Hand-over note, visit to a university field robotics club

They want a weeding robot: a small battery-driven vehicle that finds its own way down a crop lane and drags a tine rake, which it can shift sideways toward or away from the plants. One machine this year, for teaching and for a field contest. Students will run and mend it with hex keys, a drill and a small lathe, so wearing parts must be easy to buy or make.

What they need:
- Lanes 750 mm wide. Overall at most 500 wide, 900 long and 500 high, rake and sensors included, to turn in the lane end and fit their crate.
- At most 18 kg, for lifting by two people.
- Raked strip at least 80 mm wide, tines set by hand to any depth down to 30 mm, total drag 40 N. Sideways travel 160 mm, stop to stop, against 40 N. Room for 0.5 kg of extra ballast on the rake.
- Work at 0.5 m/s for 1.5 hours; travel at 2.5 m/s. Turning radius 1.5 m or less, measured at the robot's middle.
- Pass over clods 30 mm high. Dusty or moist soil, dry weather.
- A stop button that survives a 200 N slap and halts the robot within 1.5 m.

They already own, and we must use: 11.1 V, 4 Ah battery packs, 140 x 45 x 25 mm, as many as we like; a laser scanner, 60 x 60 x 79 mm, with four M3 threads on a 44 mm square; a camera, a compass and a 115 x 75 mm computer board.

Budget: EUR 2,500 for materials and bought parts, without what they own.

On our side it is the usual prototype shop: machining, welding, woodwork, sheet work, printing and composites, with outside suppliers for castings, mouldings, gears, springs, coatings and circuit boards, and the trade and hobby catalogues.

The designer's answer:

**What the soil asks for**

At 15 kg, with rolling resistance taken as a tenth of the weight, the robot needs 15 N to roll and 40 N to rake. 55 N at 0.5 m/s is 28 W at the ground, or about 50 W from the battery; electronics add 20 W. One pack holds 44 Wh. Two packs, used to 85%, last 1.1 h at 70 W and fail; three last 1.6 h.

The tines set the hardest structural case. With tips 30 mm deep, 40 N pulls rearward far below whatever carries the rake.

**Steering without swinging the rake**

Skid steering needs no steering gear, but it turns the robot about its middle. The tips lie 415 mm behind that point, so a 5 degree correction throws them 36 mm sideways. With front steering the robot turns about its rear axle, 240 mm ahead of the tips, and they move 21 mm. Four hub motors would also eat the budget. I choose two driven rigid axles, one motor and front steering.

The wheelbase is 350 mm and the track 320. At 16 degrees of mean lock the radius is 350 / tan 16° = 1.2 m. At standstill the front tyres carry at most about 70 N. At a friction of 0.7 and a lever of 49 mm they resist with 2.4 N m, or 1.5 N m at the servo through its 25 mm horn and the 40 mm arm. The servo gives 3.2 N m at its peak, and its sprung horn yields from 2 N m, so a blow from a stone passes before it reaches the gears.

**One motor to four wheels**

A 17 to 85 spur stage and 12 to 36 bevel sets give 15 to 1. The rated 3.3 N m on the through shaft becomes 9.9 N m at the wheels, or 124 N at 80 mm radius before axle losses, against 55 N needed. 5,370 rpm at the motor gives 3.0 m/s.

Wheels, differentials, dampers, ball ends and joints are model-car parts. The budget decides this: they come from a catalogue, and students can reorder them. Half shafts are C45 steel, 10 mm thick and 8 mm at the ends. The differential turns them by a milled flat, and 3 mm spring pins pass the torque on. If one axle takes the whole peak, each wheel sees 7.7 N m, which puts 960 N on each shear plane of a pin good for 3.1 kN. The flat's edge then bears some 400 MPa, above normalised C45's yield; the shafts need hardened steel before release.

Gears need closed grease in dust. The gearbox case is milled; its lid is laser-cut plate with reamed seats, and two dowels line up the bearings.

**Wheels that follow the ground**

Four 125 mm links locate each axle, and the drag link is the same rod, so nine are alike. The sprung 7.2 kg is 71 N; four springs leaning 24 degrees carry 19 N each on average. Travel is about 15 mm either way. The through shaft's torque tries to roll the body, so a 4 mm anti-roll bar ties it to the front axle. By estimate it leans under 3 degrees at rated torque.

**Where to hang the rake**

Bolted to the body, the rake would heave 15 mm with the springs, half its working depth. I bolt the cross slide to the rear axle, so that depth follows the wheels. The price is more unsprung mass and leads that must flex.

**Shifting against 40 N**

The 0.13 N m gear motor on a belt with a 20-tooth, 2 mm pulley pulls only 20 N. On a screw of 8 mm lead at 55% efficiency it pushes 2π x 0.13 x 0.55 / 0.008 = 56 N; I rate it at 50 N.

Two hardened rods, 34 mm apart, guide the carriage. The drag loads the lower one with 40 x 208 / 34 = 245 N. Over the 254 mm span, 10 mm rods let the tips yield about 8 mm; 8 mm rods would give about 19 mm. With 40 N of side force as well, the busiest ball bush sees some 250 N of its 372 N rating.

The carriage is printed in nylon powder: one piece holds bushes, nut, ribs and switch cam without tooling. Its bushes are glued with the rods in place, so they line up.

**The rake itself**

Five tines at 23.5 mm pitch span 94 mm. Each is 4.5 mm spring wire; 8 N at 223 mm below the bar gives 200 MPa, well below the 1,400 MPa or so that spring wire bears, though a single tine caught on a buried stone can still bend, so spares must go along. Set screws in a strip inside the 20 mm square bar hold them at any depth down to 35 mm. Ballast is a full half-litre drinks can, tied into a wire cradle: it costs next to nothing and is easy to replace.

**Making one of each**

For a single machine nothing may need a mould or die. Folded sheet parts are laser-cut from 5052, which bends well, and flat plates from 6061; link brackets and knuckles are milled from 6061; hubs, spacers and rods are turned from bar; rails are sawn and drilled. Hobbed gears, bent wire, powder coating and the circuit board go to suppliers.

**Power, stop and loose leads**

Each pack has its own 25 A fuse. Drive, computer, servo and control board have separate branches. The dome button drops two relays that take the motor off its controller and short its phases, so the robot brakes even if the software hangs. The steering keeps its supply meanwhile.

The slide's leads hang free from the deck to clips on the slide, with slack for heave and roll. An in-line plug parts the motor's lead.

**Building and mending it**

Build the gearbox, then screw side plates, spacers and damper towers round it. Fit the anti-roll bar, then the finished axles. The bench-built slide bolts to the rear axle; rake, deck, wheels and wiring follow. The hood goes on last, on four M6 posts. Two nuts and two bolts release it. The stop leads are long enough to stay plugged in when it is set aside; those of camera and compass must be unplugged.

**Check against the note**

- Width: met, 424 mm of 500 with the rake fully right, about 445 at full lock. Length: met, 795 of 900. Height: met, 423 of 500, and about 451 with the nose pitched up as far as the dampers allow.
- Mass: 15 kg planned against 18; to be weighed.
- Strip: met, 94 mm for 80. Depth: met, 35 mm for 30. Travel: 160 mm under power, to be tested. Ended by the switches it would be 152, which is 8 short, so the control board drives the slide on past each switch, slowly and by encoder count, for the last 4 mm up to the stop screw: 152 + 2 x 4 = 160.
- Shift force: 50 N rated against 40; friction in soil to be tested. Extra ballast of 0.5 kg: there is room on top of the can but no holder, so it has to be strapped on; to be tested.
- Run time: 1.6 h calculated, 1.5 with the brake, to be tested. Neither counts the slide motor's 16 W while shifting; its duty must be worked out, and a fourth pack added if needed. Speed: 3.0 m/s calculated, to be tested under load. Radius: met, 1.2 m of 1.5 at the middle of the robot.
- Clods of 30 mm: met on firm ground, where the axles clear 46 mm, at the lower kingpins, and the body 35 at full bump. Soft soil, where the tyres sink, is to be tested.
- Dust and moist soil: not shown, as deck and slide lie open.
- Stop button at 200 N and stopping distance on the level: to be tested. Halt on a slope: missed, as the robot creeps on.
- Owned equipment: all used, with three packs. Finding the lane isn't shown; it needs software and a field test.
- Repair: met for screws, links and wheels, though the nuts and hexagon bolts need spanners besides the hex keys, and the lead nut a cross-head screwdriver; spur gears, milled parts and welds must come from us or a supplier. A set of spanners, that screwdriver, spare tines and a spare pair of spur gears therefore go with the robot, at the budget's expense. Missed for the ball bushes, which wear but are glued in; they need seats that release them.
- Budget: not yet costed against EUR 2,500, which must precede release. Catalogue running gear, a single drive motor and parts without moulds or dies serve it.

Trade-offs still open: the rake has no lift, so the tines drag in turns. Neither drive nor slide has a holding brake, and the robot creeps on a slope. The creep I can't accept, since after a stop it may still run onto a foot or off a ramp: the drive needs a spring-applied brake that closes when the stop button or the main switch cuts its current. No shaft end is free for it, so its place has to be worked out along with its torque, mass and price, and a coil of 5 W leaves the run time nothing to spare, at 113 Wh / 75 W = 1.5 h. From the lane's middle the outer tip stops 158 mm short of the right-hand plant row, and the rake hardly reaches left of the centre line. The robot must drive off-centre to weed closer, and come back for the other row. The club must say whether dragging and reach will do; if not, the rake needs a lift and a longer slide. The hood's front and rear and the slide are open to dust, and need covers. With the dampers on opposite stops and the steering at full lock, a front tyre may touch the hood; this needs a test, and a higher cut in the skirt if it does.

The model that follows doesn't yet have the brake, and I won't release it without one.

design.py (build123d, millimetres) builds the pieces and their assembly, and ends with product, the parts list, where each made piece names the folder of its shop programs. Its other words: bodies: what moves as one, the first standing still; joins: how the copies of a body hold; joints: a tree, each at 0 in the pose drawn; stops: copies that meet at the end of a range; loops: pins that close a linkage; couples: gears, screws, belts and cables; followers: pushed along until they touch; rolls: how it runs on the floor; springs: their two ends; cables: drawn only; order: each copy with the way it comes from, and how far; show: about six seconds of the product at work; along: threaded on before the wire is fixed; digs: goes into the ground; limbs: a latch, tab or flap that bends as part of its piece; yearly: how many are made in a year; spec: the ratings, loads, sizes and flows of such a product; drives: what moves each axis; tools: tool points with their payload; tolerances: datums, sizes and fits that matter, by piece. Part 1 of 5:

FILE: design.py
"""Field robot with a shifting tine rake. x to the right, y forward, z up; the origin lies on the ground between the axles."""

from collections import defaultdict, namedtuple
from contextlib import contextmanager
from functools import cache
from math import acos, atan2, cos, degrees, hypot, pi, radians, sin, sqrt, tan

from build123d import *


X, Y, Z = Vector(1, 0, 0), Vector(0, 1, 0), Vector(0, 0, 1)
SIDES = {"left": -1, "right": 1}
ENDS = {"front": 1, "rear": -1}
ON_FLOOR = (Align.CENTER, Align.CENTER, Align.MIN)

# ISO metric coarse threads: pitch, clearance hole, hexagon across flats, nut height, key size
PITCH = {2: 0.4, 3: 0.5, 4: 0.7, 5: 0.8, 6: 1, 8: 1.25}
CLEAR = {2: 2.4, 3: 3.4, 4: 4.5, 5: 5.5, 6: 6.6}
FLATS = {3: 5.5, 4: 7, 5: 8, 6: 10, 8: 13}
NUT_H = {3: 2.4, 4: 3.2, 5: 4.7, 6: 5.2, 8: 6.8}
KEY = {2: 1.5, 3: 2.5, 4: 3, 5: 4}
LOW_HEAD_KEY = {3: 2, 4: 2.5, 5: 3, 6: 4}
THIN_NUT_H = {4: 2, 5: 2.5}
WASHER_T = {5: 1, 6: 1.6, 8: 1.6}
LEAD_IN = 0.4
EDGE_BREAK = 0.3  # brushed by hand onto pieces that are too long for the tumbler
PLAY = 0.04  # comes off a shaft where a hub slides on
PRESS = 0.02
CENTRE_HOLE = 2.2  # deep, 60 degrees

# Stance
WHEELBASE, TRACK = 350, 320
TYRE_D, TYRE_W, TREAD, LUGS = 160, 80, 5, 14
RIM_D, RIM_W, RIM_WALL, RIM_WEB = 100, 68, 2, 5
AXLE_Y, AXLE_Z = WHEELBASE / 2, TYRE_D / 2

# Hood
ROOF_Z, HOOD_W, HOOD_T, HOOD_BEND = 325, 360, 2, 4
TAIL_Y, NOTCH_Y, SHOULDER_Y, NOSE_Y, NOSE_W = -242, -192, 253, 313, 150
ROOF_HALF = HOOD_W / 2 - HOOD_T - HOOD_BEND
SKIRT_TOP = ROOF_Z - HOOD_T - HOOD_BEND
ROOF = [(0, NOTCH_Y), (ROOF_HALF, TAIL_Y), (ROOF_HALF, SHOULDER_Y), (NOSE_W / 2, NOSE_Y), (-NOSE_W / 2, NOSE_Y), (-ROOF_HALF, SHOULDER_Y), (-ROOF_HALF, TAIL_Y)]
SKIRT = [(TAIL_Y, SKIRT_TOP), (TAIL_Y, 285), (-226, 243), (-168, 236), (-90, 166), (93, 166), (164, 219), (SHOULDER_Y, 219), (SHOULDER_Y, SKIRT_TOP)]
POSTS = [(side * 57, end * 174) for end in (1, -1) for side in (-1, 1)]
POST_L, REAR_POST_L, POST_NUT_L = 120, 100, 30
BUTTON_Y, BEZEL_D, BEZEL_H, DOME_D, DOME_H, BUTTON_BARREL, BUTTON_TRAVEL = -64, 98, 18, 84, 44, 24, 3
ROOF_SPARE_HOLE = (0, 170)

# Rod stand on the nose
ROD_D, ROD_L, CROSS_ROD_L = 6, 100, 152
CLAMP_D, CLAMP_L, CLAMP_PITCH = 14, 26, 13
STAND_X, STAND_Y, STAND_Z, MAST_X, BOOM_Z = 58, 297, 340, 26, 410
CROSS_ROD_Y = STAND_Y + CLAMP_PITCH
MAST_Y, MAST_Z = CROSS_ROD_Y + CLAMP_PITCH, 321
CAMERA_W, CAMERA_DEEP, CAMERA_H, CAMERA_FOOT, CAMERA_EAR = 34, 30, 35, 9, (6, 25)
CAMERA_Z = STAND_Z + ROD_D / 2
JAW_W, JAW_H, JAW_GAP, JAW_SINK = 24, 14, 0.6, 4
BRIDGE_T, BRIDGE_W, BRIDGE_H, BRIDGE_LAP = 1.5, 20, 37, 6
BRIDGE_AT = Vector(0, CROSS_ROD_Y + CAMERA_EAR[0], CAMERA_Z + CAMERA_EAR[1] - BRIDGE_LAP + BRIDGE_H)
COMPASS_D, COMPASS_H, COMPASS_HOLES = 28, 8, 16

# Nose bracket and plant sensors
NOSE_T, NOSE_RISE, NOSE_FOOT, NOSE_RISER_Y, NOSE_NECK = 3, 28, 146, 203, 96
NOSE_PLATE = [(NOSE_NECK / 2, 245), (72, 270), (72, 297), (34, 314)]
NOSE_SCREWS = [(-12, 183), (12, 183)]
SCANNER_Y, SCANNER_W, SCANNER_H, SCANNER_HOLES = 280, 60, 79, 44
SHADE_PIVOT, SHADE_HEADING = (60, 285), {"left": -47, "right": 85}
SHADE_D, SHADE_WALL, SHADE_FROM, SHADE_TO, SHADE_Z, SHADE_LUG, SHADE_BACK, LAMP_AT = 46, 2, 28, 112, 24, 8, 4, 80
SENSOR_D, LAMP_FOOT = 18, 26

# Frame
FRAME_HALF, SIDE_T, DECK_Z, DECK_T = 50, 4, 220, 2
TOWER_Y, TOWER_T, TOWER_H = 150, 8, 42
TOWER_SIDE_Z, TOWER_TOP_X = (185, 199), 41
SIDE_OUTLINE = [(52, 51), (62, 95), (84, 150), (TOWER_Y - 10, DECK_Z - TOWER_H), (TOWER_Y + TOWER_T + 3, DECK_Z - TOWER_H), (TOWER_Y + TOWER_T + 3, DECK_Z)]
SIDE_WINDOWS = [[(-14, 162), (-74, 162), (-104, 180), (-100, 205), (-14, 205)], [(14, 162), (74, 162), (74, 205), (14, 205)]]
SPACERS, SPACER_D = [(-122, 196), (122, 196), (-42, 61), (42, 61)], 10
DECK_TOP = DECK_Z + DECK_T
DECK_HALF, DECK_FRONT, DECK_REAR, DECK_LIP, DECK_TAB = 120, 200, -195, 14, (88, -232)

# On the deck
PACK_L, PACK_W, PACK_H, PACK_Y = 140, 45, 25, 66
TRAY_T, TRAY_LIP, TRAY_EAR, TRAY_SIDE, PAD_T = 1.5, 14, 12, 36, 2
PACK_Z = DECK_TOP + TRAY_T + PAD_T
TRAY_X, TRAY_Y = 1.5 * PACK_W + PAD_T, PACK_L / 2 + PAD_T
TRAY_SCREWS = [(a * (TRAY_X + 7), b * (TRAY_Y - 12)) for a in (-1, 1) for b in (-1, 1)]
STRAP_W, STRAP_T, STRAP_Y = 20, 1.2, (PACK_Y - 34, PACK_Y + 34)
BOARD_T, STANDOFF_L, CLINCH_D = 1.6, 16, 4.2
COMPUTER_AT, COMPUTER_SIZE = (55, -116), (115, 75)
# Its USB ports look to the right, over the deck's lip: y, z
USB_PORTS = {"wireless stick": (-18, 5.5), "scanner": (-18, 14), "camera": (0, 14), "spare": (0, 5.5)}
USB_SHELL, USB_DEEP, USB_GRIP = (12, 4.5, 12), 9, (16, 8, 24)  # USB type A
BOARD_AT, BOARD_SIZE = (-58, -116), (100, 70)
BOARD_INSET = 4
# The expansion board's sockets: place, family, pins. No two are alike, so no plug goes into the wrong one
SOCKETS = {
    "throttle": (-35, 29, "PH", 3), "relay": (-25, 29, "XH", 2), "servo supply": (-15, 28.5, "VH", 2), "servo": (-3.5, 29, "XH", 3), "scanner": (7, 29, "PH", 2), "compass": (18.5, 29, "XH", 4),
    "stop": (33, 28, "Micro-Fit", 2), "sensors": (-33, 19.5, "PH", 6), "lamps": (-4, 19.5, "XH", 5), "computer": (41, 18, "PH", 4),
    "reset": (-36, -29, "XA", 2), "supply": (-23, -28, "XT30", 2), "slide motor": (-2, -29, "XH", 6), "limits": (20, -29, "PH", 5),
}
# Potted units with two screw lugs: place, size
CONTROLLER_AT, CONTROLLER_SIZE = (-88, -44), (40, 52, 20)
RELAY_AT, RELAY_SIZE = [(14, -40), (62, -40)], (28, 28, 28)
RELAY_TAGS = {"common": (0, 9), "rest": (0, 0), "work": (0, -9), "coil plus": (9, 4.5), "coil minus": (9, -4.5)}
FUSES_AT, FUSES_SIZE, FUSE_PITCH = {"packs": (-100, 32), "branches": (100, -44)}, (30, 50, 18), 15
BUS_AT, BUS_SIZE, BUS_PITCH = (100, 34), (24, 60, 14), 12
CONVERTER_AT, CONVERTER_SIZE = {"logic": (100, 110), "servo": (-100, 104)}, (26, 46, 14)
SOCKET_AT, SOCKET_SIZE = (14, -172), (16, 9, 24)
LUG_OUT, LUG_T = 4, 2
SWITCH_AT, SWITCH_BUSH, SWITCH_SIZE, RESET_AT = (-82, -176), 12, (22, 34, 24), (-105, -184)
GROMMETS, GROMMET_HOLE, GROMMET_BORE = [(-28, -32), (88, 178)], 20, 15
SLIDE_PLUG = (12, 9, 20)
STICK_AT, AERIAL_ELBOW, AERIAL_TIP, AERIAL_RING = (94, -221), 64, (75, -50, 80), 54

# Traction gearbox
OUTPUT_Z, SPUR_MODULE, PINION_TEETH, WHEEL_TEETH, BACKLASH = AXLE_Z + 20, 1, 17, 85, 0.12
GEAR_CENTRES = SPUR_MODULE * (PINION_TEETH + WHEEL_TEETH) / 2
CASE_HALF, CASE_WALL = 16, 5
CASE_H = 2 * CASE_HALF - CASE_WALL
CASE_OUTLINE = [(-FRAME_HALF, -50), (FRAME_HALF, -50), (FRAME_HALF, 46), (20, 71), (-20, 71), (-FRAME_HALF, 46)]
CASE_CORNER, WHEEL_ROOM, PINION_ROOM = 5, 91, 24
LID_SCREWS, LID_DOWELS, CASE_SIDE_SCREWS = [(-42, -42), (42, -42), (33, 47), (-33, 47)], [(44, 24), (-30, -43)], (-29, 35)
SPUR_W, SPUR_HUB_D, SPUR_HUB_L, SPUR_HOLE_D, SPUR_HOLE_R = 8, 20, 10, 18, 25
PINION_W, PINION_HUB_D, PINION_HUB_L = 10, 14, 7
MOTOR_D, MOTOR_L, MOTOR_SHAFT, MOTOR_FLAT, MOTOR_SHAFT_L, MOTOR_BOLTS, MOTOR_PILOT = 50, 65, 6, 2.5, 23, 30, 12

# Shafts in flanged bearings F688
SHAFT_D, SHAFT_BODY, SEAT_D, BEARING_W, BEARING_FLANGE_D, BEARING_FLANGE, RING_D = 8, 10, 16, 5, 18, 1.1, 10.6
# One ring of each bearing is tight: in the drive the inner one (k5), in an H7 seat; on the lead screw, which slides in, the outer one (M7)
SEAT_FIT, JOURNAL_FIT = 0.01, 0.005
SEAT_BORE, TIGHT_SEAT, JOURNAL = SEAT_D + SEAT_FIT, SEAT_D - SEAT_FIT, SHAFT_D + JOURNAL_FIT
PIN_D, END_FLOAT = 3, 0.1
# In each wheel hub and pinion cartridge a spacer stands between the inner rings, and leaves the flanges this float on their housing
BEARING_FLOAT, RING_SPACER_D, RING_SPACER_BORE = 2 * END_FLOAT, 12, 8.1
YOKE_D, YOKE_L, YOKE_SOCKET, YOKE_PIN, CROSS = 16, 20, 10, 15, 8
OUTPUT_JOINT_Y = CASE_HALF + END_FLOAT + YOKE_L
OUTPUT_BODY = CASE_HALF - CASE_WALL - BEARING_FLANGE - END_FLOAT

# Axles, measured from the middle of the differential: x along the axle, -y toward the gearbox
BEVEL_MODULE, BEVEL_TEETH, CROWN_TEETH, SIDE_TEETH, SPIDER_TEETH = 1.25, 12, 36, 16, 10
DIFF_SEAT, DIFF_JOURNAL, DIFF_SHOULDER, SIDE_SOCKET, SHAFT_FLAT = 21, 12, 17, 7.5, 3
HOUSING_W, HOUSING_HALF, HOUSING_TOP, HOUSING_BORE, HOUSING_CORNER = 40, 31, 35, 48, 11
TUBE_D, TUBE_BORE, TUBE_END, TUBE_FLANGE, TUBE_SPIGOT, TUBE_BOLTS = 22, 11, 93, 5, 3, 55
CARTRIDGE_D, CARTRIDGE_FROM, CARTRIDGE_TO, CARTRIDGE_FLANGE_D, CARTRIDGE_FLANGE, CARTRIDGE_BOLTS = 22, 25, 42, 38, 4, 31
PINION_BEARING_Y = CARTRIDGE_TO + BEARING_FLOAT
PINION_JOINT_Y = PINION_BEARING_Y + BEARING_FLANGE + YOKE_L
COLLAR = 16  # half size of everything that sits on an axle tube
SADDLE_X, SADDLE_W, SADDLE_TOP, SADDLE_REACH, SADDLE_ARM, SADDLE_HOLES = 50, 15, 21, 58, 14, (28, 50)
SADDLE_EAR, SADDLE_SLIT, PINCH_AT = 25, 1.5, -16
BRACKET_X, BRACKET_W = 68, 16
END_FROM, END_SCREW_X, FORK_WEB = 78, 86, 5
KINGPIN_X, KNUCKLE_HALF, KNUCKLE_W, KNUCKLE_GAP, KNUCKLE_TOP, FORK_ARM, FORK_TIP = 120, 19, 24, 10, 30, 8, 9
FORK_INSIDE = KNUCKLE_HALF + 1 + END_FLOAT
HUB_IN, HUB_OUT, CARRIER_D, CARRIER_BORE = 142, 167, 24, 19  # the middle of the tyre lies between the two bearings
HUB_BEARING_X = HUB_OUT + BEARING_FLOAT
HUB_FROM = HUB_BEARING_X + BEARING_FLANGE
HEX_AF, HEX_FROM, WHEEL_SEAT, HUB_PIN_X, THREAD_FROM, SHAFT_END = 17, 173, 182, 177.5, 184, 200

# Steering, measured from the kingpin
ARM_T, ARM_W, ARM_SCREWS, TIE_POINT, DRAG_POINT = 4, 12, [(26, -6), (26, 6)], (-18, -52), (-15, 40)
ARM_KNEES = [(0, -24), (0, 20)]  # the legs spread only outside the rim
TIE_LEG_W = 8  # the rear leg passes the drop link at full lock and full roll
HORN_L, HORN_T, HORN_TOP, SAVER_D, SAVER_H = 25, 4.5, 24, 19, 7
SERVO_RANGE = (-25, 30)  # a turning radius of 1.1 m to the left and 1.2 m to the right
SERVO_L, SERVO_W, SERVO_AXIS, SERVO_EARS, SERVO_HOLES, SERVO_EAR_T = 40.4, 20, 10.1, 54.5, (49.5, 10), 2.5
SERVO_PLATE_T = 5

# Suspension: coil-over dampers, and links with ball ends
LINK_L, LINK_D, LINK_RISE, BALL_D, BALL_W, EYE_D, EYE_W, EYE_NECK, EYE_STUD = 125, 8, 20, 11, 14, 16, 5, 14, 10
LOWER_BALL = Vector(BRACKET_X + (BRACKET_W + BALL_W) / 2, -28, -14)
UPPER_BALL = Vector(10, -12, HOUSING_TOP + BALL_W / 2)
ROD_START = EYE_NECK + THIN_NUT_H[5]  # a jam nut keeps each ball end set
DAMPER_FOOT, DAMPER_HEAD = Vector(BRACKET_X, 0, 28), Vector(27, 0, 120)
DAMPER_L = (DAMPER_HEAD - DAMPER_FOOT).length
DAMPER_STROKE, DAMPER_SPACER, DAMPER_EAR = 14, 10, 10
SPRING_FROM, SPRING_L, SPRING_FREE, SPRING_D, SPRING_WIRE, SPRING_COILS = 32, 48, 64, 23, 1.8, 8
TIE_L = 2 * (KINGPIN_X + TIE_POINT[0])

# Anti-roll bar on the front axle: about 70 N m a radian, so that the rated torque of the through shaft leans the body 2.5 degrees
ROLL_D, ROLL_BEND, ROLL_Y, ROLL_Z, ROLL_PLAY = 4, 12, 88, 170, 0.3
DROP_FOOT = Vector(LOWER_BALL.X, -26, 6)
DROP_L = ROLL_Z - AXLE_Z - DROP_FOOT.Z
ROLL_ARM = AXLE_Y + DROP_FOOT.Y - ROLL_Y
KEEPER_W, KEEPER_SIZE, KEEPER_RISE, KEEPER_SCREWS = 16, 24, 4, [(-6, 10), (6, 10)]
BALL_COLLAR_D, BALL_COLLAR_L = 10, 5

# Cross slide
RAIL, ARM_WALL, SLIDE_L = 15, 1.5, 400
ARM_FROM, RAIL_Y, RAIL_Z = -193, -319.5, AXLE_Z + SADDLE_TOP + 1.5 * RAIL
ARM_L = ARM_FROM - RAIL_Y + RAIL / 2
GUIDE_Y, SCREW_Z, GUIDE_PITCH, GUIDE_D, GUIDE_FIT = -305, 161, 34, 10, 0.01
BUSH_D, BUSH_L, GLUE_GAP = 19, 29, 0.2
PLATE_T, PLATE_FRONT, PLATE_TOP = 8, -291, 191
PLATE_FOOT = RAIL_Z + RAIL / 2
SLIDE_PLATE = [(-325, PLATE_FOOT), (PLATE_FRONT, PLATE_FOOT), (PLATE_FRONT, PLATE_TOP), (-311, PLATE_TOP), (-311, 184), (-320, 173), (-320, 153), (-325, 147)]
LEFT_X, MIDDLE_X, DRIVE_X, RIGHT_X = PLATE_X = (-196, 66, 96, 196)
GUIDE_L = MIDDLE_X - LEFT_X + PLATE_T
UPPER_Z = PLATE_TOP - RAIL / 2
LEAD, SCREW_END = 8, 79  # lead screw Tr8 x 8
TRIP, OVERTRAVEL = (-142, 10), 4  # the limit switches trip this far ahead of the stop screws
SHIFT_RANGE = (TRIP[0] - OVERTRAVEL, TRIP[1] + OVERTRAVEL)
STOP_COLLAR_D, STOP_COLLAR_L = 16, 8
COUPLING_D, COUPLING_L, COUPLING_HUB, COUPLING_TENON, COUPLING_RELIEF, SHIM_T = 20, 25, 7.5, 4, 10, 0.5  # Oldham coupling
GEARMOTOR_D, GEARMOTOR_SHAFT_L, GEARMOTOR_FLAT, GEARMOTOR_BOLTS, GEARMOTOR_PILOT = 36, 20, 3, 28, 22  # gear motor
GEARHEAD_L, MOTOR_CAN_L, ENCODER_L = 26.5, 50, 14
GEARMOTOR_L = GEARHEAD_L + MOTOR_CAN_L + ENCODER_L
STRIP_T, STRIP_W, STRIP_Y, STRIP_FROM, STRIP_TAB = 4, 16, -303, -140, 14
LEG_W, LEG_L, LEG_T, LEG_X, LEG_HOLES = 20, 59, 3, 181, 10
CARRIAGE_L, CARRIAGE_BACK, CARRIAGE_FRONT, CARRIAGE_TOP, WEB_W = 76, -337, -293, 190, 8
NUT_BODY, NUT_FLANGE, NUT_FLANGE_T, NUT_HOLES = 10.2, 22, 3.5, 16
# A cam on the carriage runs past the rollers of the limit switches, and presses them from 16.8 to 14.4 off their holes; they trip at 14.8
LIMIT_Y, LIMIT_HOLES, LIMIT_EAR, LIMIT_PRESSED, LIMIT_LEAD = -294, 9.5, (20, 4), 14.4, 5.5
CAM_X, CAM_RISE, CAM_SLOPE, CAM_BACK = (18, 42), 4, 30, -316
LIMIT_X = {name: cam + trip - side * LIMIT_LEAD for (name, side), cam, trip in zip(SIDES.items(), CAM_X, TRIP)}
STOP_SCREW_AT = (-296, 151)
CLIPS, CLIP_W, CLIP_T, CLIP_REACH = {"left": (-30, 3), "right": (20, 3), "motor": (125, 4)}, 10, 1.2, 10  # cable clips on the upper bar: x, bore
HOLDER_Z, HOLDER_FROM, HOLDER_PITCH = 85, -275, 45

# Rake
RAKE_PLATE_W, RAKE_PLATE_Z, RAKE_PLATE_T = 82, (142, 214), 4
RAKE_SCREWS = [(a * 28, z) for a in (-1, 1) for z in (156, 178)]
BAR, BAR_WALL, BAR_Y, BAR_Z, BAR_END = 20, 2, -391, 203, 200
STUB_L = CARRIAGE_BACK - RAKE_PLATE_T - BAR_Y
TINES, TINE_FIRST, TINE_PITCH = 5, 95, 23.5
TINE_X = [TINE_FIRST + k * TINE_PITCH for k in range(TINES)]
TINE_D, TINE_TOP, TINE_R, TINE_ANGLE, TINE_TIP, TINE_HEADING = 4.5, 250, 40, 50, 18, 30
NUT_STRIP_T, NUT_STRIP_W, NUT_STRIP_END = 5, 15, 8  # inside the bar; its set screws hold the tines at any depth down to 35
KEY_HOLE = 3  # the 2 mm key reaches them through the rear wall, away from the can
CAN_D, CAN_L, CAN_X, CAN_Z = 66, 168, 42, 196
CAN_Y = BAR_Y + (BAR + CAN_D) / 2
CRADLE_D, CRADLE_R, CRADLE_X, CRADLE_SLOPES = 3.5, 11, (72, 177), (-35, 15)
TIE_X, TIE_W, TIE_T, TIE_HOLE = (83, 154), 3.6, 1.2, 5.5  # two cable ties pass through the bar and round the can


# ---------------------------------------------------------------- features that many pieces share

# kind: through, reamed, sunk, tapped (blind) or threaded (through); leads: lead-ins at no mouth, at the first or at both
Drilling = namedtuple("Drilling", "at way d depth kind leads", defaults=[0])


def aim(at, z, x=None):
    """The place at a point whose z axis, and as nearly as can be whose x axis, point the given ways."""
    z = Vector(z).normalized()
    x = Vector(x) if x is not None else (Y if abs(z.X) > 0.9 else X)
    return Location(Plane(Vector(at), x - z * x.dot(z), z))


def square(pitch_circle):
    """Four holes at 45 degrees on a pitch circle."""
    half = pitch_circle / 2 / sqrt(2)
    return [(half, half), (-half, half), (-half, -half), (half, -half)]


def corners(size, inset=0):
    return [(a * (size[0] / 2 - inset), b * (size[1] / 2 - inset)) for a in (-1, 1) for b in (-1, 1)]


def mirrored(half):
    """An outline that is symmetric about its second axis."""
    return [*half, *[(-u, v) for u, v in reversed(half)]]


def core(d):
    return round(d - PITCH[d], 1)


def lead_in(at, way, d):
    """Chamfers the mouth of a bore that goes in that way."""
    with Locations(aim(at, way)):
        Cone(d / 2 + LEAD_IN, d / 2 - LEAD_IN, 2 * LEAD_IN, align=ON_FLOOR, mode=Mode.SUBTRACT)


def mouths(hole):
    """Place and way in of each lead-in."""
    return [(Vector(hole.at), hole.way), (Vector(hole.at) + hole.way * hole.depth, -hole.way)][:hole.leads]


def seat(at, way, d, depth):
    """A bore with a lead-in at both ends."""
    drill([Drilling(at, way, d, depth, "reamed", 2)])


def drill(holes):
    """Cuts drilled, reamed and tapped holes into the piece that is being built."""
    for hole in holes:
        with Locations(aim(hole.at, hole.way)):
            Cylinder(hole.d / 2, hole.depth, align=ON_FLOOR, mode=Mode.SUBTRACT)
            if hole.kind == "tapped":
                Cylinder(core(hole.d) / 2, hole.depth + 2 * PITCH[hole.d], align=ON_FLOOR, mode=Mode.SUBTRACT)
            if hole.kind == "sunk":  # ISO 10642 M4
                Cone(4.5, hole.d / 2, 4.5 - hole.d / 2, align=ON_FLOOR, mode=Mode.SUBTRACT)
        for at, way in mouths(hole):
            lead_in(at, way, hole.d)


def outline(points, plane=Plane.XY, corner=0, holes=(), windows=()):
    """A polygon with rounded corners, round holes (x, y, d) and windows (points, corner radius)."""
    with BuildSketch(plane) as sketch:
        for k, (loop, radius) in enumerate([(points, corner), *windows]):
            with BuildSketch(mode=Mode.SUBTRACT if k else Mode.ADD) as shape:
                with BuildLine():
                    Polyline(*loop, close=True)
                make_face()
                if radius:
                    fillet(shape.vertices(), radius)
        for x, y, d in holes:
            with Locations((x, y)):
                Circle(d / 2, mode=Mode.SUBTRACT)
    return sketch.sketch


def oblong(x, y, length, width):
    return [(x + a * length / 2, y + b * width / 2) for a, b in ((-1, -1), (1, -1), (1, 1), (-1, 1))]


def spin(profile, mode=Mode.ADD):
    """Revolves a half section of (diameter, z) about z."""
    revolve(outline([(d / 2, z) for d, z in profile], Plane.XZ), Axis.Z, mode=mode)


def block(x, y, z, mode=Mode.ADD):
    """A box between the given limits."""
    with Locations((sum(x) / 2, sum(y) / 2, sum(z) / 2)):
        Box(abs(x[1] - x[0]), abs(y[1] - y[0]), abs(z[1] - z[0]), mode=mode)


def peg(at, way, d, length, mode=Mode.ADD):
    with Locations(aim(at, way)):
        Cylinder(d / 2, length, align=ON_FLOOR, mode=mode)


def hexagon(flats, z0, z1, mode=Mode.ADD):
    with BuildSketch(Plane.XY.offset(z0)) as sketch:
        RegularPolygon(flats / 2, 6, major_radius=False)
    extrude(sketch.sketch, z1 - z0, mode=mode)


def fold(centre, a, b, inside, t, length):
    """A quarter bend of sheet between the directions a and b; it starts at centre and runs along a x b."""
    with BuildSketch(Plane(centre, a, a.cross(b))) as sketch:
        Circle(inside + t)
        Circle(inside, mode=Mode.SUBTRACT)
        Rectangle(inside + t, inside + t, align=Align.MIN, mode=Mode.INTERSECT)
    extrude(sketch.sketch, length)


def break_edges(sheet, t, bend_length=0):
    """Chamfers the outline and the windows of a sheet piece on both of its faces, but not where a bend is still to join."""
    normals = defaultdict(list)
    for face in sheet.faces():
        for edge in face.edges():
            normals[edge].append(face.normal_at(edge @ 0.5))
    sharp = [edge for edge, pair in normals.items() if not edge.is_closed and pair[0].get_angle(pair[-1]) > 45]
    chamfer([edge for edge in sharp if round(edge.length, 2) not in (t, bend_length)], EDGE_BREAK)


def flank(module, teeth, shift, backlash, steps=5):
    """An involute flank from root to tip, as (radius, angle from the tooth's middle)."""
    pitch = module * teeth / 2
    base, root, tip = pitch * cos(radians(20)), pitch - (1.25 - shift) * module, pitch + (1 + shift) * module
    involute = lambda r: tan(acos(base / r)) - acos(base / r)
    half = (pi * module / 2 + 2 * shift * module * tan(radians(20)) - backlash) / 2 / pitch + involute(pitch)
    low = max(base, root)
    points = [(r, half - involute(r)) for r in (low + (tip - low) * k / (steps - 1) for k in range(steps))]
    return [(root, points[0][1])] * (root < base) + points


def spur_teeth(teeth):
    side = flank(SPUR_MODULE, teeth, 0, BACKLASH, 3)
    at = lambda k, r, a: (r * cos(2 * pi * k / teeth + a), r * sin(2 * pi * k / teeth + a))
    edges = []
    for k in range(teeth):
        up, down = [at(k, r, -a) for r, a in side], [at(k, r, a) for r, a in side]
        for points in (up, down):
            edges += [Edge.make_three_point_arc(*points[-3:])] + [Edge.make_line(*points[:2])] * (len(points) > 3)
        edges += [Edge.make_line(up[-1], down[-1]), Edge.make_line(down[0], at(k + 1, side[0][0], -side[0][1]))]
    return Face(Wire(edges))


def bevel_gear(module, teeth, mate, face, shift, turn=0):
    """Adds a straight bevel gear about z, its apex at the origin and its back toward +z."""
    cone, reach = atan2(teeth, mate), module * hypot(teeth, mate) / 2
    virtual = teeth / cos(cone)
    side = [(r * sin(a), r * cos(a) - module * virtual / 2) for r, a in flank(module, virtual, shift, 0.14 * module, 4)]
    root, small = -(1.25 - shift) * module, 1 - face / reach
    side = [(side[0][0], root - 0.4), *side[1:]]
    tooth = [*side, *[(-u, v) for u, v in reversed(side)]]
    along, out = Vector(sin(cone), 0, cos(cone)), Vector(cos(cone), 0, -sin(cone))
    ends = [Wire.make_polygon([(along * reach + Y * u + out * v) * k for u, v in tooth]) for k in (small, 1)]
    heel = along * reach + out * root
    back = along * reach + out * (root - module)
    spin([(0, heel.Z * small), (2 * heel.X * small, heel.Z * small), (2 * heel.X, heel.Z), (2 * back.X, back.Z), (0, back.Z)])
    with PolarLocations(0, teeth, turn):
        add(Solid.make_loft(ends, True))
    return back.Z


# ---------------------------------------------------------------- hood and nose

HOOD_HOLES = [*[(x, y, CLEAR[6]) for x, y in POSTS], (-STAND_X, STAND_Y, CLEAR[6]), (STAND_X, STAND_Y, CLEAR[6]), (0, BUTTON_Y, BUTTON_BARREL + 0.5), (*ROOF_SPARE_HOLE, 5)]


@cache
def make_hood():
    with BuildPart() as hood:
        extrude(outline(ROOF, Plane.XY.offset(ROOF_Z - HOOD_T), holes=HOOD_HOLES), HOOD_T, dir=Z)
        for x in (-HOOD_W / 2, HOOD_W / 2 - HOOD_T):
            extrude(outline(SKIRT, Plane.YZ.offset(x)), HOOD_T, dir=X)
        break_edges(hood, HOOD_T, SHOULDER_Y - TAIL_Y)
        fold((ROOF_HALF, TAIL_Y, SKIRT_TOP), Z, X, HOOD_BEND, HOOD_T, SHOULDER_Y - TAIL_Y)
        fold((-ROOF_HALF, TAIL_Y, SKIRT_TOP), -X, Z, HOOD_BEND, HOOD_T, SHOULDER_Y - TAIL_Y)
    return hood.part


def barrel(d, length, bore=0, start=0):
    """The half section of a plain round piece with broken edges."""
    end = start + length
    return [(bore, start), (d - 2 * LEAD_IN, start), (d, start + LEAD_IN), (d, end - LEAD_IN), (d - 2 * LEAD_IN, end), (bore, end)]


CLAMP_PROFILE = barrel(CLAMP_D, CLAMP_L, start=-CLAMP_L / 2)
CLAMP_HOLES = [
    hole
    for z, rod, screw in ((-CLAMP_PITCH / 2, X, Y), (CLAMP_PITCH / 2, Y, X))
    for hole in (Drilling(Z * z + rod * (CLAMP_D / 2), -rod, ROD_D + 0.1, CLAMP_D, "through"), Drilling(Z * z + screw * (CLAMP_D / 2), -screw, 4, CLAMP_D, "threaded"))
]


@cache
def make_cross_clamp():
    with BuildPart() as clamp:
        spin(CLAMP_PROFILE)
        drill(CLAMP_HOLES)
    return clamp.part


@cache
def make_stand_rod():
    with BuildPart() as rod:
        Cylinder(ROD_D / 2, ROD_L, align=ON_FLOOR)
    return rod.part


@cache
def make_cross_rod():
    with BuildPart() as rod:
        Cylinder(ROD_D / 2, CROSS_ROD_L, align=ON_FLOOR)
    return rod.part


CAMERA_FEET = [Y * (a * CAMERA_FOOT) for a in (-1, 1)]


@cache
def make_camera_jaw():
    """Two screws draw it up to the camera and squeeze the cross rod between them; slackened, they let the camera tilt. z = 0 is its top."""
    with BuildPart() as jaw:
        extrude(outline(oblong(0, 0, JAW_W, CAMERA_DEEP), corner=2), JAW_H, dir=-Z)
        groove = ROD_D + 0.2
        with BuildSketch(Plane.YZ):
            with Locations((0, JAW_GAP - ROD_D + groove / 2)):
                Circle(groove / 2)
                Rectangle(groove, groove, align=(Align.CENTER, Align.MIN))
        extrude(amount=JAW_W, both=True, mode=Mode.SUBTRACT)
        for at in CAMERA_FEET:  # screw holes
            peg(at, -Z, CLEAR[3], JAW_H, Mode.SUBTRACT)
            peg(at - Z * JAW_H, Z, 6.2, JAW_SINK, Mode.SUBTRACT)
    return jaw.part


BRIDGE_FLAT = CAMERA_W / 2 - BRIDGE_T
BRIDGE_HOLES = [(a * COMPASS_HOLES / 2, 0, CLEAR[3]) for a in (-1, 1)]


@cache
def make_compass_bridge():
    """z = 0 is the underside of its top."""
    with BuildPart() as bridge:
        extrude(outline(oblong(0, 0, 2 * BRIDGE_FLAT, BRIDGE_W), holes=BRIDGE_HOLES), BRIDGE_T, dir=Z)
        fold((BRIDGE_FLAT, -BRIDGE_W / 2, -BRIDGE_T), Z, X, BRIDGE_T, BRIDGE_T, BRIDGE_W)
        fold((-BRIDGE_FLAT, -BRIDGE_W / 2, -BRIDGE_T), -X, Z, BRIDGE_T, BRIDGE_T, BRIDGE_W)
        leg = oblong(0, -(BRIDGE_H + BRIDGE_T) / 2, BRIDGE_W, BRIDGE_H - BRIDGE_T)
        for x in (CAMERA_W / 2, -CAMERA_W / 2 - BRIDGE_T):
            extrude(outline(leg, Plane.YZ.offset(x), holes=[(0, BRIDGE_LAP - BRIDGE_H, CLEAR[3])]), BRIDGE_T, dir=X)
    return bridge.part


DECK_SCREWS = [(side * TOWER_TOP_X, end * (TOWER_Y + TOWER_T / 2)) for end in (1, -1) for side in (-1, 1)]
NOSE_FOOT_HOLES = [(x, y, CLEAR[4]) for x, y in (*DECK_SCREWS[:2], *NOSE_SCREWS)]
NOSE_TOP_HOLES = [*[(x, SCANNER_Y + y, CLEAR[3]) for x, y in corners((SCANNER_HOLES, SCANNER_HOLES))], *[(a * SHADE_PIVOT[0], SHADE_PIVOT[1], CLEAR[5]) for a in (-1, 1)]]


@cache
def make_nose_bracket():
    """A Z of sheet, bent at a radius of one thickness; z = 0 lies on the deck."""
    half, foot_end, top_start = NOSE_NECK / 2, NOSE_RISER_Y - NOSE_T, NOSE_RISER_Y + 2 * NOSE_T
    with BuildPart() as bracket:
        extrude(outline(mirrored([(half, NOSE_FOOT), (half, foot_end)]), holes=NOSE_FOOT_HOLES), NOSE_T, dir=Z)
        fold((-half, foot_end, 2 * NOSE_T), -Z, Y, NOSE_T, NOSE_T, NOSE_NECK)
        block((-half, half), (NOSE_RISER_Y, NOSE_RISER_Y + NOSE_T), (2 * NOSE_T, NOSE_RISE - NOSE_T))
        fold((-half, top_start, NOSE_RISE - NOSE_T), Z, -Y, NOSE_T, NOSE_T, NOSE_NECK)
        extrude(outline(mirrored([(half, top_start), *NOSE_PLATE]), Plane.XY.offset(NOSE_RISE), holes=NOSE_TOP_HOLES), NOSE_T, dir=Z)
    return bracket.part


LAMP_PAD = SHADE_Z + SHADE_D / 2 + 1


@cache
def make_sensor_shade():
    """Looks along +x from its pivot."""
    with BuildPart() as shade:
        peg((SHADE_FROM, 0, SHADE_Z), X, SHADE_D, SHADE_TO - SHADE_FROM)
        extrude(outline(oblong(SHADE_FROM / 2, 0, SHADE_FROM + 20, 22), corner=9, holes=[(0, 0, CLEAR[5] + 0.2)]), SHADE_LUG, dir=Z)
        extrude(outline(oblong(LAMP_AT, 0, 14, LAMP_FOOT + 2), Plane.XY.offset(LAMP_PAD), 5), 7, dir=-Z)
        peg((SHADE_FROM + SHADE_BACK, 0, SHADE_Z), X, SHADE_D - 2 * SHADE_WALL, SHADE_TO, Mode.SUBTRACT)
        peg((SHADE_FROM, 0, SHADE_Z), X, SENSOR_D + 0.6, SHADE_BACK, Mode.SUBTRACT)
    return shade.part


# ---------------------------------------------------------------- frame and deck


def frame_ball(ball, x):
    """Where a link from this ball of the front axle meets the frame."""
    return Vector(x, AXLE_Y + ball.Y - sqrt(LINK_L**2 - (ball.X - x) ** 2 - LINK_RISE**2), AXLE_Z + ball.Z + LINK_RISE)


LOWER_PIVOT, UPPER_PIVOT = frame_ball(LOWER_BALL, FRAME_HALF + SIDE_T + BALL_W / 2), frame_ball(UPPER_BALL, FRAME_HALF - BALL_W / 2)
SIDE_SCREWS = [*[(end * (TOWER_Y + TOWER_T / 2), z) for end in (-1, 1) for z in TOWER_SIDE_Z], *[(0, OUTPUT_Z + z) for z in CASE_SIDE_SCREWS]]


@cache
def make_side_plate():
    pivots = [(end * p.Y, p.Z) for end in (-1, 1) for p in (LOWER_PIVOT, UPPER_PIVOT)]
    keeper = [(ROLL_Y + y, ROLL_Z + z) for y, z in KEEPER_SCREWS]
    holes = [*[(y, z, CLEAR[4]) for y, z in (*SIDE_SCREWS, *pivots, *keeper)], *[(y, z, CLEAR[5]) for y, z in SPACERS]]
    windows = [(window, 6) for window in SIDE_WINDOWS] + [(oblong(0, OUTPUT_Z + 12, 84, 22), 10)]
    with BuildPart() as plate:
        extrude(outline(mirrored(SIDE_OUTLINE), corner=3, holes=holes, windows=windows), SIDE_T, dir=Z)
        for y in STRAP_Y:  # the battery straps pass under the deck
            block((y - STRAP_W / 2 - 2, y + STRAP_W / 2 + 2), (DECK_Z - 3, DECK_Z), (0, SIDE_T), Mode.SUBTRACT)
        with BuildSketch():  # the anti-roll bar goes up into this notch
            SlotCenterPoint((ROLL_Y, ROLL_Z - 15), (ROLL_Y, ROLL_Z + 0.5), ROLL_D + ROLL_PLAY)
        extrude(amount=SIDE_T, mode=Mode.SUBTRACT)
        break_edges(plate, SIDE_T)
    return plate.part


TOWER_HOLES = [
    *[Drilling((side * FRAME_HALF, z, TOWER_T / 2), -X * side, 4, 10, "tapped") for side in (-1, 1) for z in TOWER_SIDE_Z],
    *[Drilling((side * TOWER_TOP_X, DECK_Z, TOWER_T / 2), -Y, 4, 11, "tapped") for side in (-1, 1)],
    *[Drilling((side * DAMPER_HEAD.X, AXLE_Z + DAMPER_HEAD.Z, TOWER_T), -Z, 4, TOWER_T, "threaded") for side in (-1, 1)],
]


@cache
def make_damper_tower():
    foot = DECK_Z - TOWER_H
    with BuildPart() as tower:
        extrude(outline(mirrored([(16, foot + 18), (32, foot), (FRAME_HALF, foot), (FRAME_HALF, DECK_Z)]), corner=1), TOWER_T, dir=Z)
        drill(TOWER_HOLES)
    return tower.part


def end_taps(length, d, depth):
    return [Drilling((0, 0, 0), Z, d, depth, "tapped"), Drilling((0, 0, length), -Z, d, depth, "tapped")]


SPACER_TAPS = end_taps(2 * FRAME_HALF, 5, 14)


@cache
def make_frame_spacer():
    with BuildPart() as spacer:
        spin(barrel(SPACER_D, 2 * FRAME_HALF))
        drill(SPACER_TAPS)
    return spacer.part


def lugs(at, size):
    return [(at[0], at[1] + end * (size[1] / 2 + LUG_OUT)) for end in (-1, 1)]


def board_holes(at, size):
    return [(at[0] + x, at[1] + y) for x, y in corners(size, BOARD_INSET)]


POTTED = [
    ("Speed controller", CONTROLLER_AT, CONTROLLER_SIZE), *[("Power relay", at, RELAY_SIZE) for at in RELAY_AT],
    ("Pack fuse block", FUSES_AT["packs"], FUSES_SIZE), ("Fuse block", FUSES_AT["branches"], FUSES_SIZE), ("Bus bar", BUS_AT, BUS_SIZE), ("Charge socket", SOCKET_AT, SOCKET_SIZE),
    ("Logic converter", CONVERTER_AT["logic"], CONVERTER_SIZE), ("Servo converter", CONVERTER_AT["servo"], CONVERTER_SIZE),
]
STANDOFFS = board_holes(COMPUTER_AT, COMPUTER_SIZE) + board_holes(BOARD_AT, BOARD_SIZE)
DECK_FLAT = DECK_HALF - 2 * DECK_T
DECK_OUTLINE = [(-DECK_FLAT, DECK_REAR), (DECK_TAB[0] - 10, DECK_REAR), DECK_TAB, (DECK_FLAT - 4, DECK_TAB[1]), (DECK_FLAT - 4, DECK_REAR - 6), (DECK_FLAT, DECK_REAR), (DECK_FLAT, DECK_FRONT), (-DECK_FLAT, DECK_FRONT)]
DECK_HOLES = [*[(x, y, CLEAR[6]) for x, y in POSTS], *[(x, y, CLEAR[4]) for x, y in (*DECK_SCREWS, *NOSE_SCREWS)], *[(x, y, GROMMET_HOLE) for x, y in GROMMETS], *[(x, y, SWITCH_BUSH + 0.4) for x, y in (SWITCH_AT, RESET_AT)]]
DECK_SLOTS = [(oblong(side * (1.5 * PACK_W + 1), y, 4, STRAP_W + 4), 1.5) for side in (-1, 1) for y in STRAP_Y]
CLINCH_NUTS = [*[p for _, at, size in POTTED for p in lugs(at, size)], *[(x, PACK_Y + y) for x, y in TRAY_SCREWS]]
DECK_DRILLINGS = [Drilling((x, y, DECK_T), -Z, CLINCH_D, DECK_T, "through") for x, y in CLINCH_NUTS + STANDOFFS]


@cache
def make_deck():
    with BuildPart() as deck:
        extrude(outline(DECK_OUTLINE, holes=DECK_HOLES, windows=DECK_SLOTS), DECK_T, dir=Z)
        fold((DECK_FLAT, DECK_REAR, 2 * DECK_T), X, -Z, DECK_T, DECK_T, DECK_FRONT - DECK_REAR)
        fold((-DECK_FLAT, DECK_REAR, 2 * DECK_T), -Z, -X, DECK_T, DECK_T, DECK_FRONT - DECK_REAR)
        for side in (-1, 1):
            block((side * (DECK_HALF - DECK_T), side * DECK_HALF), (DECK_REAR, DECK_FRONT), (2 * DECK_T, DECK_LIP))
        drill(DECK_DRILLINGS)
        break_edges(deck, DECK_T)
    return deck.part


TRAY_FLAT_X, TRAY_FLAT_Y, TRAY_END = TRAY_X - TRAY_T, TRAY_Y - TRAY_T, TRAY_X - 8
TRAY_QUARTER = [(TRAY_FLAT_X, TRAY_SIDE / 2), (TRAY_FLAT_X - 3, TRAY_SIDE / 2), (TRAY_FLAT_X - 3, TRAY_Y - 20), (TRAY_X + TRAY_EAR, TRAY_Y - 20), (TRAY_X + TRAY_EAR, TRAY_Y - 4), (TRAY_END, TRAY_Y - 4), (TRAY_END, TRAY_FLAT_Y)]


@cache
def make_battery_tray():
    half = [*[(x, -y) for x, y in reversed(TRAY_QUARTER)], *TRAY_QUARTER]
    with BuildPart() as tray:
        extrude(outline(mirrored(half), holes=[(x, y, CLEAR[3]) for x, y in TRAY_SCREWS]), TRAY_T, dir=Z)
        for out, flat, width in ((X, TRAY_FLAT_X, TRAY_SIDE), (-X, TRAY_FLAT_X, TRAY_SIDE), (Y, TRAY_FLAT_Y, 2 * TRAY_END), (-Y, TRAY_FLAT_Y, 2 * TRAY_END)):
            fold(out * flat + Z * (2 * TRAY_T) - out.cross(-Z) * (width / 2), out, -Z, TRAY_T, TRAY_T, width)
            with Locations(aim(out * (flat + 1.5 * TRAY_T) + Z * (2 * TRAY_T), Z, out)):
                Box(TRAY_T, width, TRAY_LIP - 2 * TRAY_T, align=ON_FLOOR)
    return tray.part


@cache
def make_expansion_board():
    with BuildPart() as board:
        extrude(outline(oblong(0, 0, *BOARD_SIZE), holes=[(x, y, 3.2) for x, y in corners(BOARD_SIZE, BOARD_INSET)]), BOARD_T, dir=Z)
    return board.part


# ---------------------------------------------------------------- gearbox

DOWEL_D, DOWEL_PLAY = 4, 0.03
DOWEL_POSITION = 0.02  # case and lid each get their bearing seat and dowel holes in one holding on the mill
CASE_HOLES = [
    *[Drilling((x, y, CASE_H), -Z, 4, 12, "tapped") for x, y in LID_SCREWS],
    *[Drilling((x, y, CASE_H), -Z, DOWEL_D - PRESS, CASE_H, "reamed") for x, y in LID_DOWELS],
]
CASE_SIDE_HOLES = [Drilling((side * FRAME_HALF, y, CASE_HALF), -X * side, 4, 9, "tapped") for side in (-1, 1) for y in CASE_SIDE_SCREWS]


def gear_room(z=0):
    with BuildSketch(Plane.XY.offset(z)) as room:
        Circle(WHEEL_ROOM / 2)
        with Locations((0, GEAR_CENTRES / 2)):
            SlotCenterToCenter(GEAR_CENTRES, PINION_ROOM, rotation=90)
        fillet([v for v in room.vertices() if abs(hypot(v.X, v.Y) - WHEEL_ROOM / 2) < 0.01 and v.Y > 1], 3)
    return room.sketch


@cache
def make_gearbox_case():
    with BuildPart() as case:
        extrude(outline(CASE_OUTLINE, corner=CASE_CORNER, holes=[(0, 0, SEAT_BORE)]), CASE_H, dir=Z)
        extrude(gear_room(CASE_WALL), CASE_H, mode=Mode.SUBTRACT)
        lead_in(Z * CASE_WALL, -Z, SEAT_BORE)
        drill(CASE_HOLES + CASE_SIDE_HOLES)
    return case.part


LID_SEATS = [Drilling((0, 0, 0), Z, SEAT_BORE, CASE_WALL, "reamed", 1), *[Drilling((x, y, 0), Z, DOWEL_D + DOWEL_PLAY, CASE_WALL, "reamed", 1) for x, y in LID_DOWELS]]
LID_PILOT = Drilling((0, GEAR_CENTRES, CASE_WALL), -Z, MOTOR_PILOT, CASE_WALL, "reamed", 1)
LID_HOLES = [
    *[Drilling((x, y, 0), Z, CLEAR[4], CASE_WALL, "through") for x, y in LID_SCREWS],
    *[Drilling((x, GEAR_CENTRES + y, 0), Z, CLEAR[4], CASE_WALL, "sunk") for x, y in square(MOTOR_BOLTS)],
]


@cache
def make_gearbox_lid():
    with BuildPart() as lid:
        extrude(outline(CASE_OUTLINE, corner=CASE_CORNER), CASE_WALL, dir=Z)
        drill([*LID_SEATS, LID_PILOT, *LID_HOLES])
    return lid.part


def dowelled(parting):
    """Tolerances of case or lid: the dowel holes are placed from the parting face and the bearing seat."""
    dowels = [[x, y, CASE_WALL / 2] for x, y in LID_DOWELS]
    return {"general": "ISO 2768-mK", "datums": [[FRAME_HALF - 2, 0, parting], [0, 0, CASE_WALL / 2], dowels[0]], "features": [{"at": at, "size": "H7", "position": DOWEL_POSITION} for at in dowels]}


def cross_hole(z, d, way=Y, size=PIN_D):
    return Drilling(way * (d / 2) + Z * z, -way, size, d, "through")


def tip_d(teeth):
    return SPUR_MODULE * (teeth + 2)


SPUR_HOLES = [Drilling((SPUR_HOLE_R * cos(k * pi / 3), SPUR_HOLE_R * sin(k * pi / 3), 0), Z, SPUR_HOLE_D, SPUR_W, "through") for k in range(6)]
SPUR_PIN = cross_hole(SPUR_W + SPUR_HUB_L / 2, SPUR_HUB_D, X)


@cache
def make_spur_wheel():
    with BuildPart() as wheel:
        extrude(spur_teeth(WHEEL_TEETH), SPUR_W, dir=Z)
        Cylinder(SPUR_HUB_D / 2, SPUR_W + SPUR_HUB_L, align=ON_FLOOR)
        Cylinder(SHAFT_BODY / 2, SPUR_W + SPUR_HUB_L, align=ON_FLOOR, mode=Mode.SUBTRACT)
        drill([*SPUR_HOLES, SPUR_PIN])
    return wheel.part


PINION_SCREW = Drilling((PINION_HUB_D / 2, 0, PINION_W + PINION_HUB_L / 2), -X, 4, PINION_HUB_D / 2 - 2, "threaded")


@cache
def make_motor_pinion():
    with BuildPart() as pinion:
        extrude(spur_teeth(PINION_TEETH), PINION_W, dir=Z)
        Cylinder(PINION_HUB_D / 2, PINION_W + PINION_HUB_L, align=ON_FLOOR)
        Cylinder(MOTOR_SHAFT / 2, PINION_W + PINION_HUB_L, align=ON_FLOOR, mode=Mode.SUBTRACT)
        drill([PINION_SCREW])
    return pinion.part


def stepped(start, *steps, centred=False):
    """The half section of a shaft from (diameter, end) steps, with a lead-in at both ends and onto each bearing seat."""
    points, z = [], start
    for d, end in steps:
        ramp = 0.6 * (bool(points) and abs(d - points[-1][0]) < 0.1)
        if ramp and d > points[-1][0]:
            points[-1], ramp = (points[-1][0], z - ramp), 0
        points += [(d, z + ramp), (d, end)]
        z = end
    (d0, z0), (d1, z1) = points[0], points[-1]
    middle = [(2 * CENTRE_HOLE * tan(radians(30)), z1), (0, z1 - CENTRE_HOLE)] if centred else [(0, z1)]
    return [(0, z0), (d0 - 4 * LEAD_IN, z0), (d0, z0 + 2 * LEAD_IN), *points[1:-1], (d1, z1 - 2 * LEAD_IN), (d1 - 4 * LEAD_IN, z1), *middle]


SLIP_D = SHAFT_D - PLAY
SPUR_FACE_Y = OUTPUT_BODY - 0.8
OUTPUT_END = OUTPUT_JOINT_Y - YOKE_L + YOKE_SOCKET
OUTPUT_PROFILE = stepped(-OUTPUT_END, (SLIP_D, -CASE_HALF), (JOURNAL, -OUTPUT_BODY), (SHAFT_BODY - PLAY, OUTPUT_BODY), (JOURNAL, CASE_HALF), (SLIP_D, OUTPUT_END), centred=True)
OUTPUT_HOLES = [cross_hole(SPUR_FACE_Y - SPUR_PIN.at.Z, SHAFT_BODY, X), *[cross_hole(end * (OUTPUT_JOINT_Y - YOKE_PIN), SHAFT_D, Y) for end in (-1, 1)]]


@cache
def make_output_shaft():
    with BuildPart() as shaft:
        spin(OUTPUT_PROFILE)
        drill(OUTPUT_HOLES)
    return shaft.part

# ---------------------------------------------------------------- axles; round pieces lie along z, which is the axle's x

HOUSING_OUTLINE = oblong(0, (HOUSING_TOP - HOUSING_HALF) / 2, 2 * HOUSING_HALF, HOUSING_HALF + HOUSING_TOP)
HOUSING_FACE_HOLES = {side: [Drilling((x, y, side * HOUSING_W / 2), -Z * side, 3, 8, "tapped") for x, y in square(TUBE_BOLTS)] for side in (-1, 1)}
HOUSING_NOSE_HOLES = [Drilling((-HOUSING_HALF, y, z), X, 3, 6.8, "tapped") for y, z in square(CARTRIDGE_BOLTS)]
HOUSING_TOP_HOLES = [Drilling((UPPER_BALL.Y, HOUSING_TOP, side * UPPER_BALL.X), -Y, 4, 7.5, "tapped") for side in (-1, 1)]


@cache
def make_differential_housing():
    with BuildPart() as housing:
        extrude(outline(HOUSING_OUTLINE, Plane.XY.offset(-HOUSING_W / 2), HOUSING_CORNER), HOUSING_W, dir=Z)
        seat(-Z * (HOUSING_W / 2), Z, HOUSING_BORE, HOUSING_W)
        peg((0, 0, 0), -X, CARTRIDGE_D, HOUSING_HALF, Mode.SUBTRACT)
        lead_in(-X * HOUSING_HALF, X, CARTRIDGE_D)
        drill(HOUSING_FACE_HOLES[-1] + HOUSING_FACE_HOLES[1] + HOUSING_NOSE_HOLES + HOUSING_TOP_HOLES)
    return housing.part


TUBE_FACE = HOUSING_W / 2
TUBE_START, TUBE_SEAT_END = TUBE_FACE - TUBE_SPIGOT, DIFF_SHOULDER + BEARING_W
TUBE_OUTSIDE = [
    (HOUSING_BORE - PLAY - 2 * LEAD_IN, TUBE_START), (HOUSING_BORE - PLAY, TUBE_START + LEAD_IN), (HOUSING_BORE - PLAY, TUBE_FACE), (2 * HOUSING_HALF, TUBE_FACE),
    (2 * HOUSING_HALF, TUBE_FACE + TUBE_FLANGE), (34, TUBE_FACE + TUBE_FLANGE), (TUBE_D + 3, SADDLE_X - SADDLE_W / 2), (TUBE_D - PLAY, SADDLE_X - SADDLE_W / 2),
    (TUBE_D - PLAY, TUBE_END - LEAD_IN), (TUBE_D - PLAY - 2 * LEAD_IN, TUBE_END),
]
TUBE_INSIDE = [(DIFF_SEAT + 2 * LEAD_IN, TUBE_START), (DIFF_SEAT + SEAT_FIT, TUBE_START + LEAD_IN), (DIFF_SEAT + SEAT_FIT, TUBE_SEAT_END), (DIFF_SEAT - 4, TUBE_SEAT_END), (DIFF_SEAT - 4, TUBE_SEAT_END + 1), (TUBE_BORE, TUBE_SEAT_END + 1), (TUBE_BORE, TUBE_END)]
TUBE_HOLES = [
    *[Drilling((x, y, TUBE_FACE + TUBE_FLANGE), -Z, CLEAR[3], TUBE_FLANGE, "through") for x, y in square(TUBE_BOLTS)],
    *[Drilling((0, -TUBE_D / 2, z), Y, 4, TUBE_D / 2, "threaded") for z in (SADDLE_X, BRACKET_X)],
    Drilling((0, -TUBE_D / 2, END_SCREW_X), Y, 4, TUBE_D, "threaded"),
]


@cache
def make_axle_tube():
    with BuildPart() as tube:
        spin(TUBE_OUTSIDE + TUBE_INSIDE[::-1])
        drill(TUBE_HOLES)
    return tube.part


CARTRIDGE_OUTSIDE = [
    (CARTRIDGE_D - PLAY - 2 * LEAD_IN, CARTRIDGE_FROM), (CARTRIDGE_D - PLAY, CARTRIDGE_FROM + LEAD_IN), (CARTRIDGE_D - PLAY, HOUSING_HALF), (CARTRIDGE_FLANGE_D, HOUSING_HALF),
    (CARTRIDGE_FLANGE_D, HOUSING_HALF + CARTRIDGE_FLANGE), (CARTRIDGE_D, HOUSING_HALF + CARTRIDGE_FLANGE), (CARTRIDGE_D, CARTRIDGE_TO - LEAD_IN), (CARTRIDGE_D - 2 * LEAD_IN, CARTRIDGE_TO),
]
CARTRIDGE_INSIDE = [(SEAT_BORE + 2 * LEAD_IN, CARTRIDGE_FROM), (SEAT_BORE, CARTRIDGE_FROM + LEAD_IN), (SEAT_BORE, CARTRIDGE_TO - LEAD_IN), (SEAT_BORE + 2 * LEAD_IN, CARTRIDGE_TO)]
CARTRIDGE_HOLES = [Drilling((x, y, HOUSING_HALF + CARTRIDGE_FLANGE), -Z, CLEAR[3], CARTRIDGE_FLANGE, "through") for x, y in square(CARTRIDGE_BOLTS)]


@cache
def make_pinion_cartridge():
    with BuildPart() as cartridge:
        spin(CARTRIDGE_OUTSIDE + CARTRIDGE_INSIDE[::-1])
        drill(CARTRIDGE_HOLES)
    return cartridge.part


def collar_screw(z, side=-1):
    """The hole of the screw that pins a collar to its axle tube."""
    return Drilling((0, side * COLLAR, z), -Y * side, CLEAR[4], COLLAR, "through")


SADDLE_OUTLINE = [(-SADDLE_EAR, -COLLAR), (COLLAR, -COLLAR), (COLLAR + 4, SADDLE_TOP - SADDLE_ARM), (SADDLE_REACH, SADDLE_TOP - SADDLE_ARM), (SADDLE_REACH, SADDLE_TOP), (-SADDLE_EAR, SADDLE_TOP)]
SADDLE_DRILLINGS = [
    collar_screw(0),
    *[Drilling((y, SADDLE_TOP, 0), -Y, 5, SADDLE_ARM, "threaded") for y in SADDLE_HOLES],
    Drilling((PINCH_AT, SADDLE_TOP, 0), -Y, CLEAR[5], SADDLE_TOP - SADDLE_SLIT / 2, "through"),
    Drilling((PINCH_AT, -COLLAR, 0), Y, 5, COLLAR - SADDLE_SLIT / 2, "threaded"),
]
MILLED_CORNER = 4.5
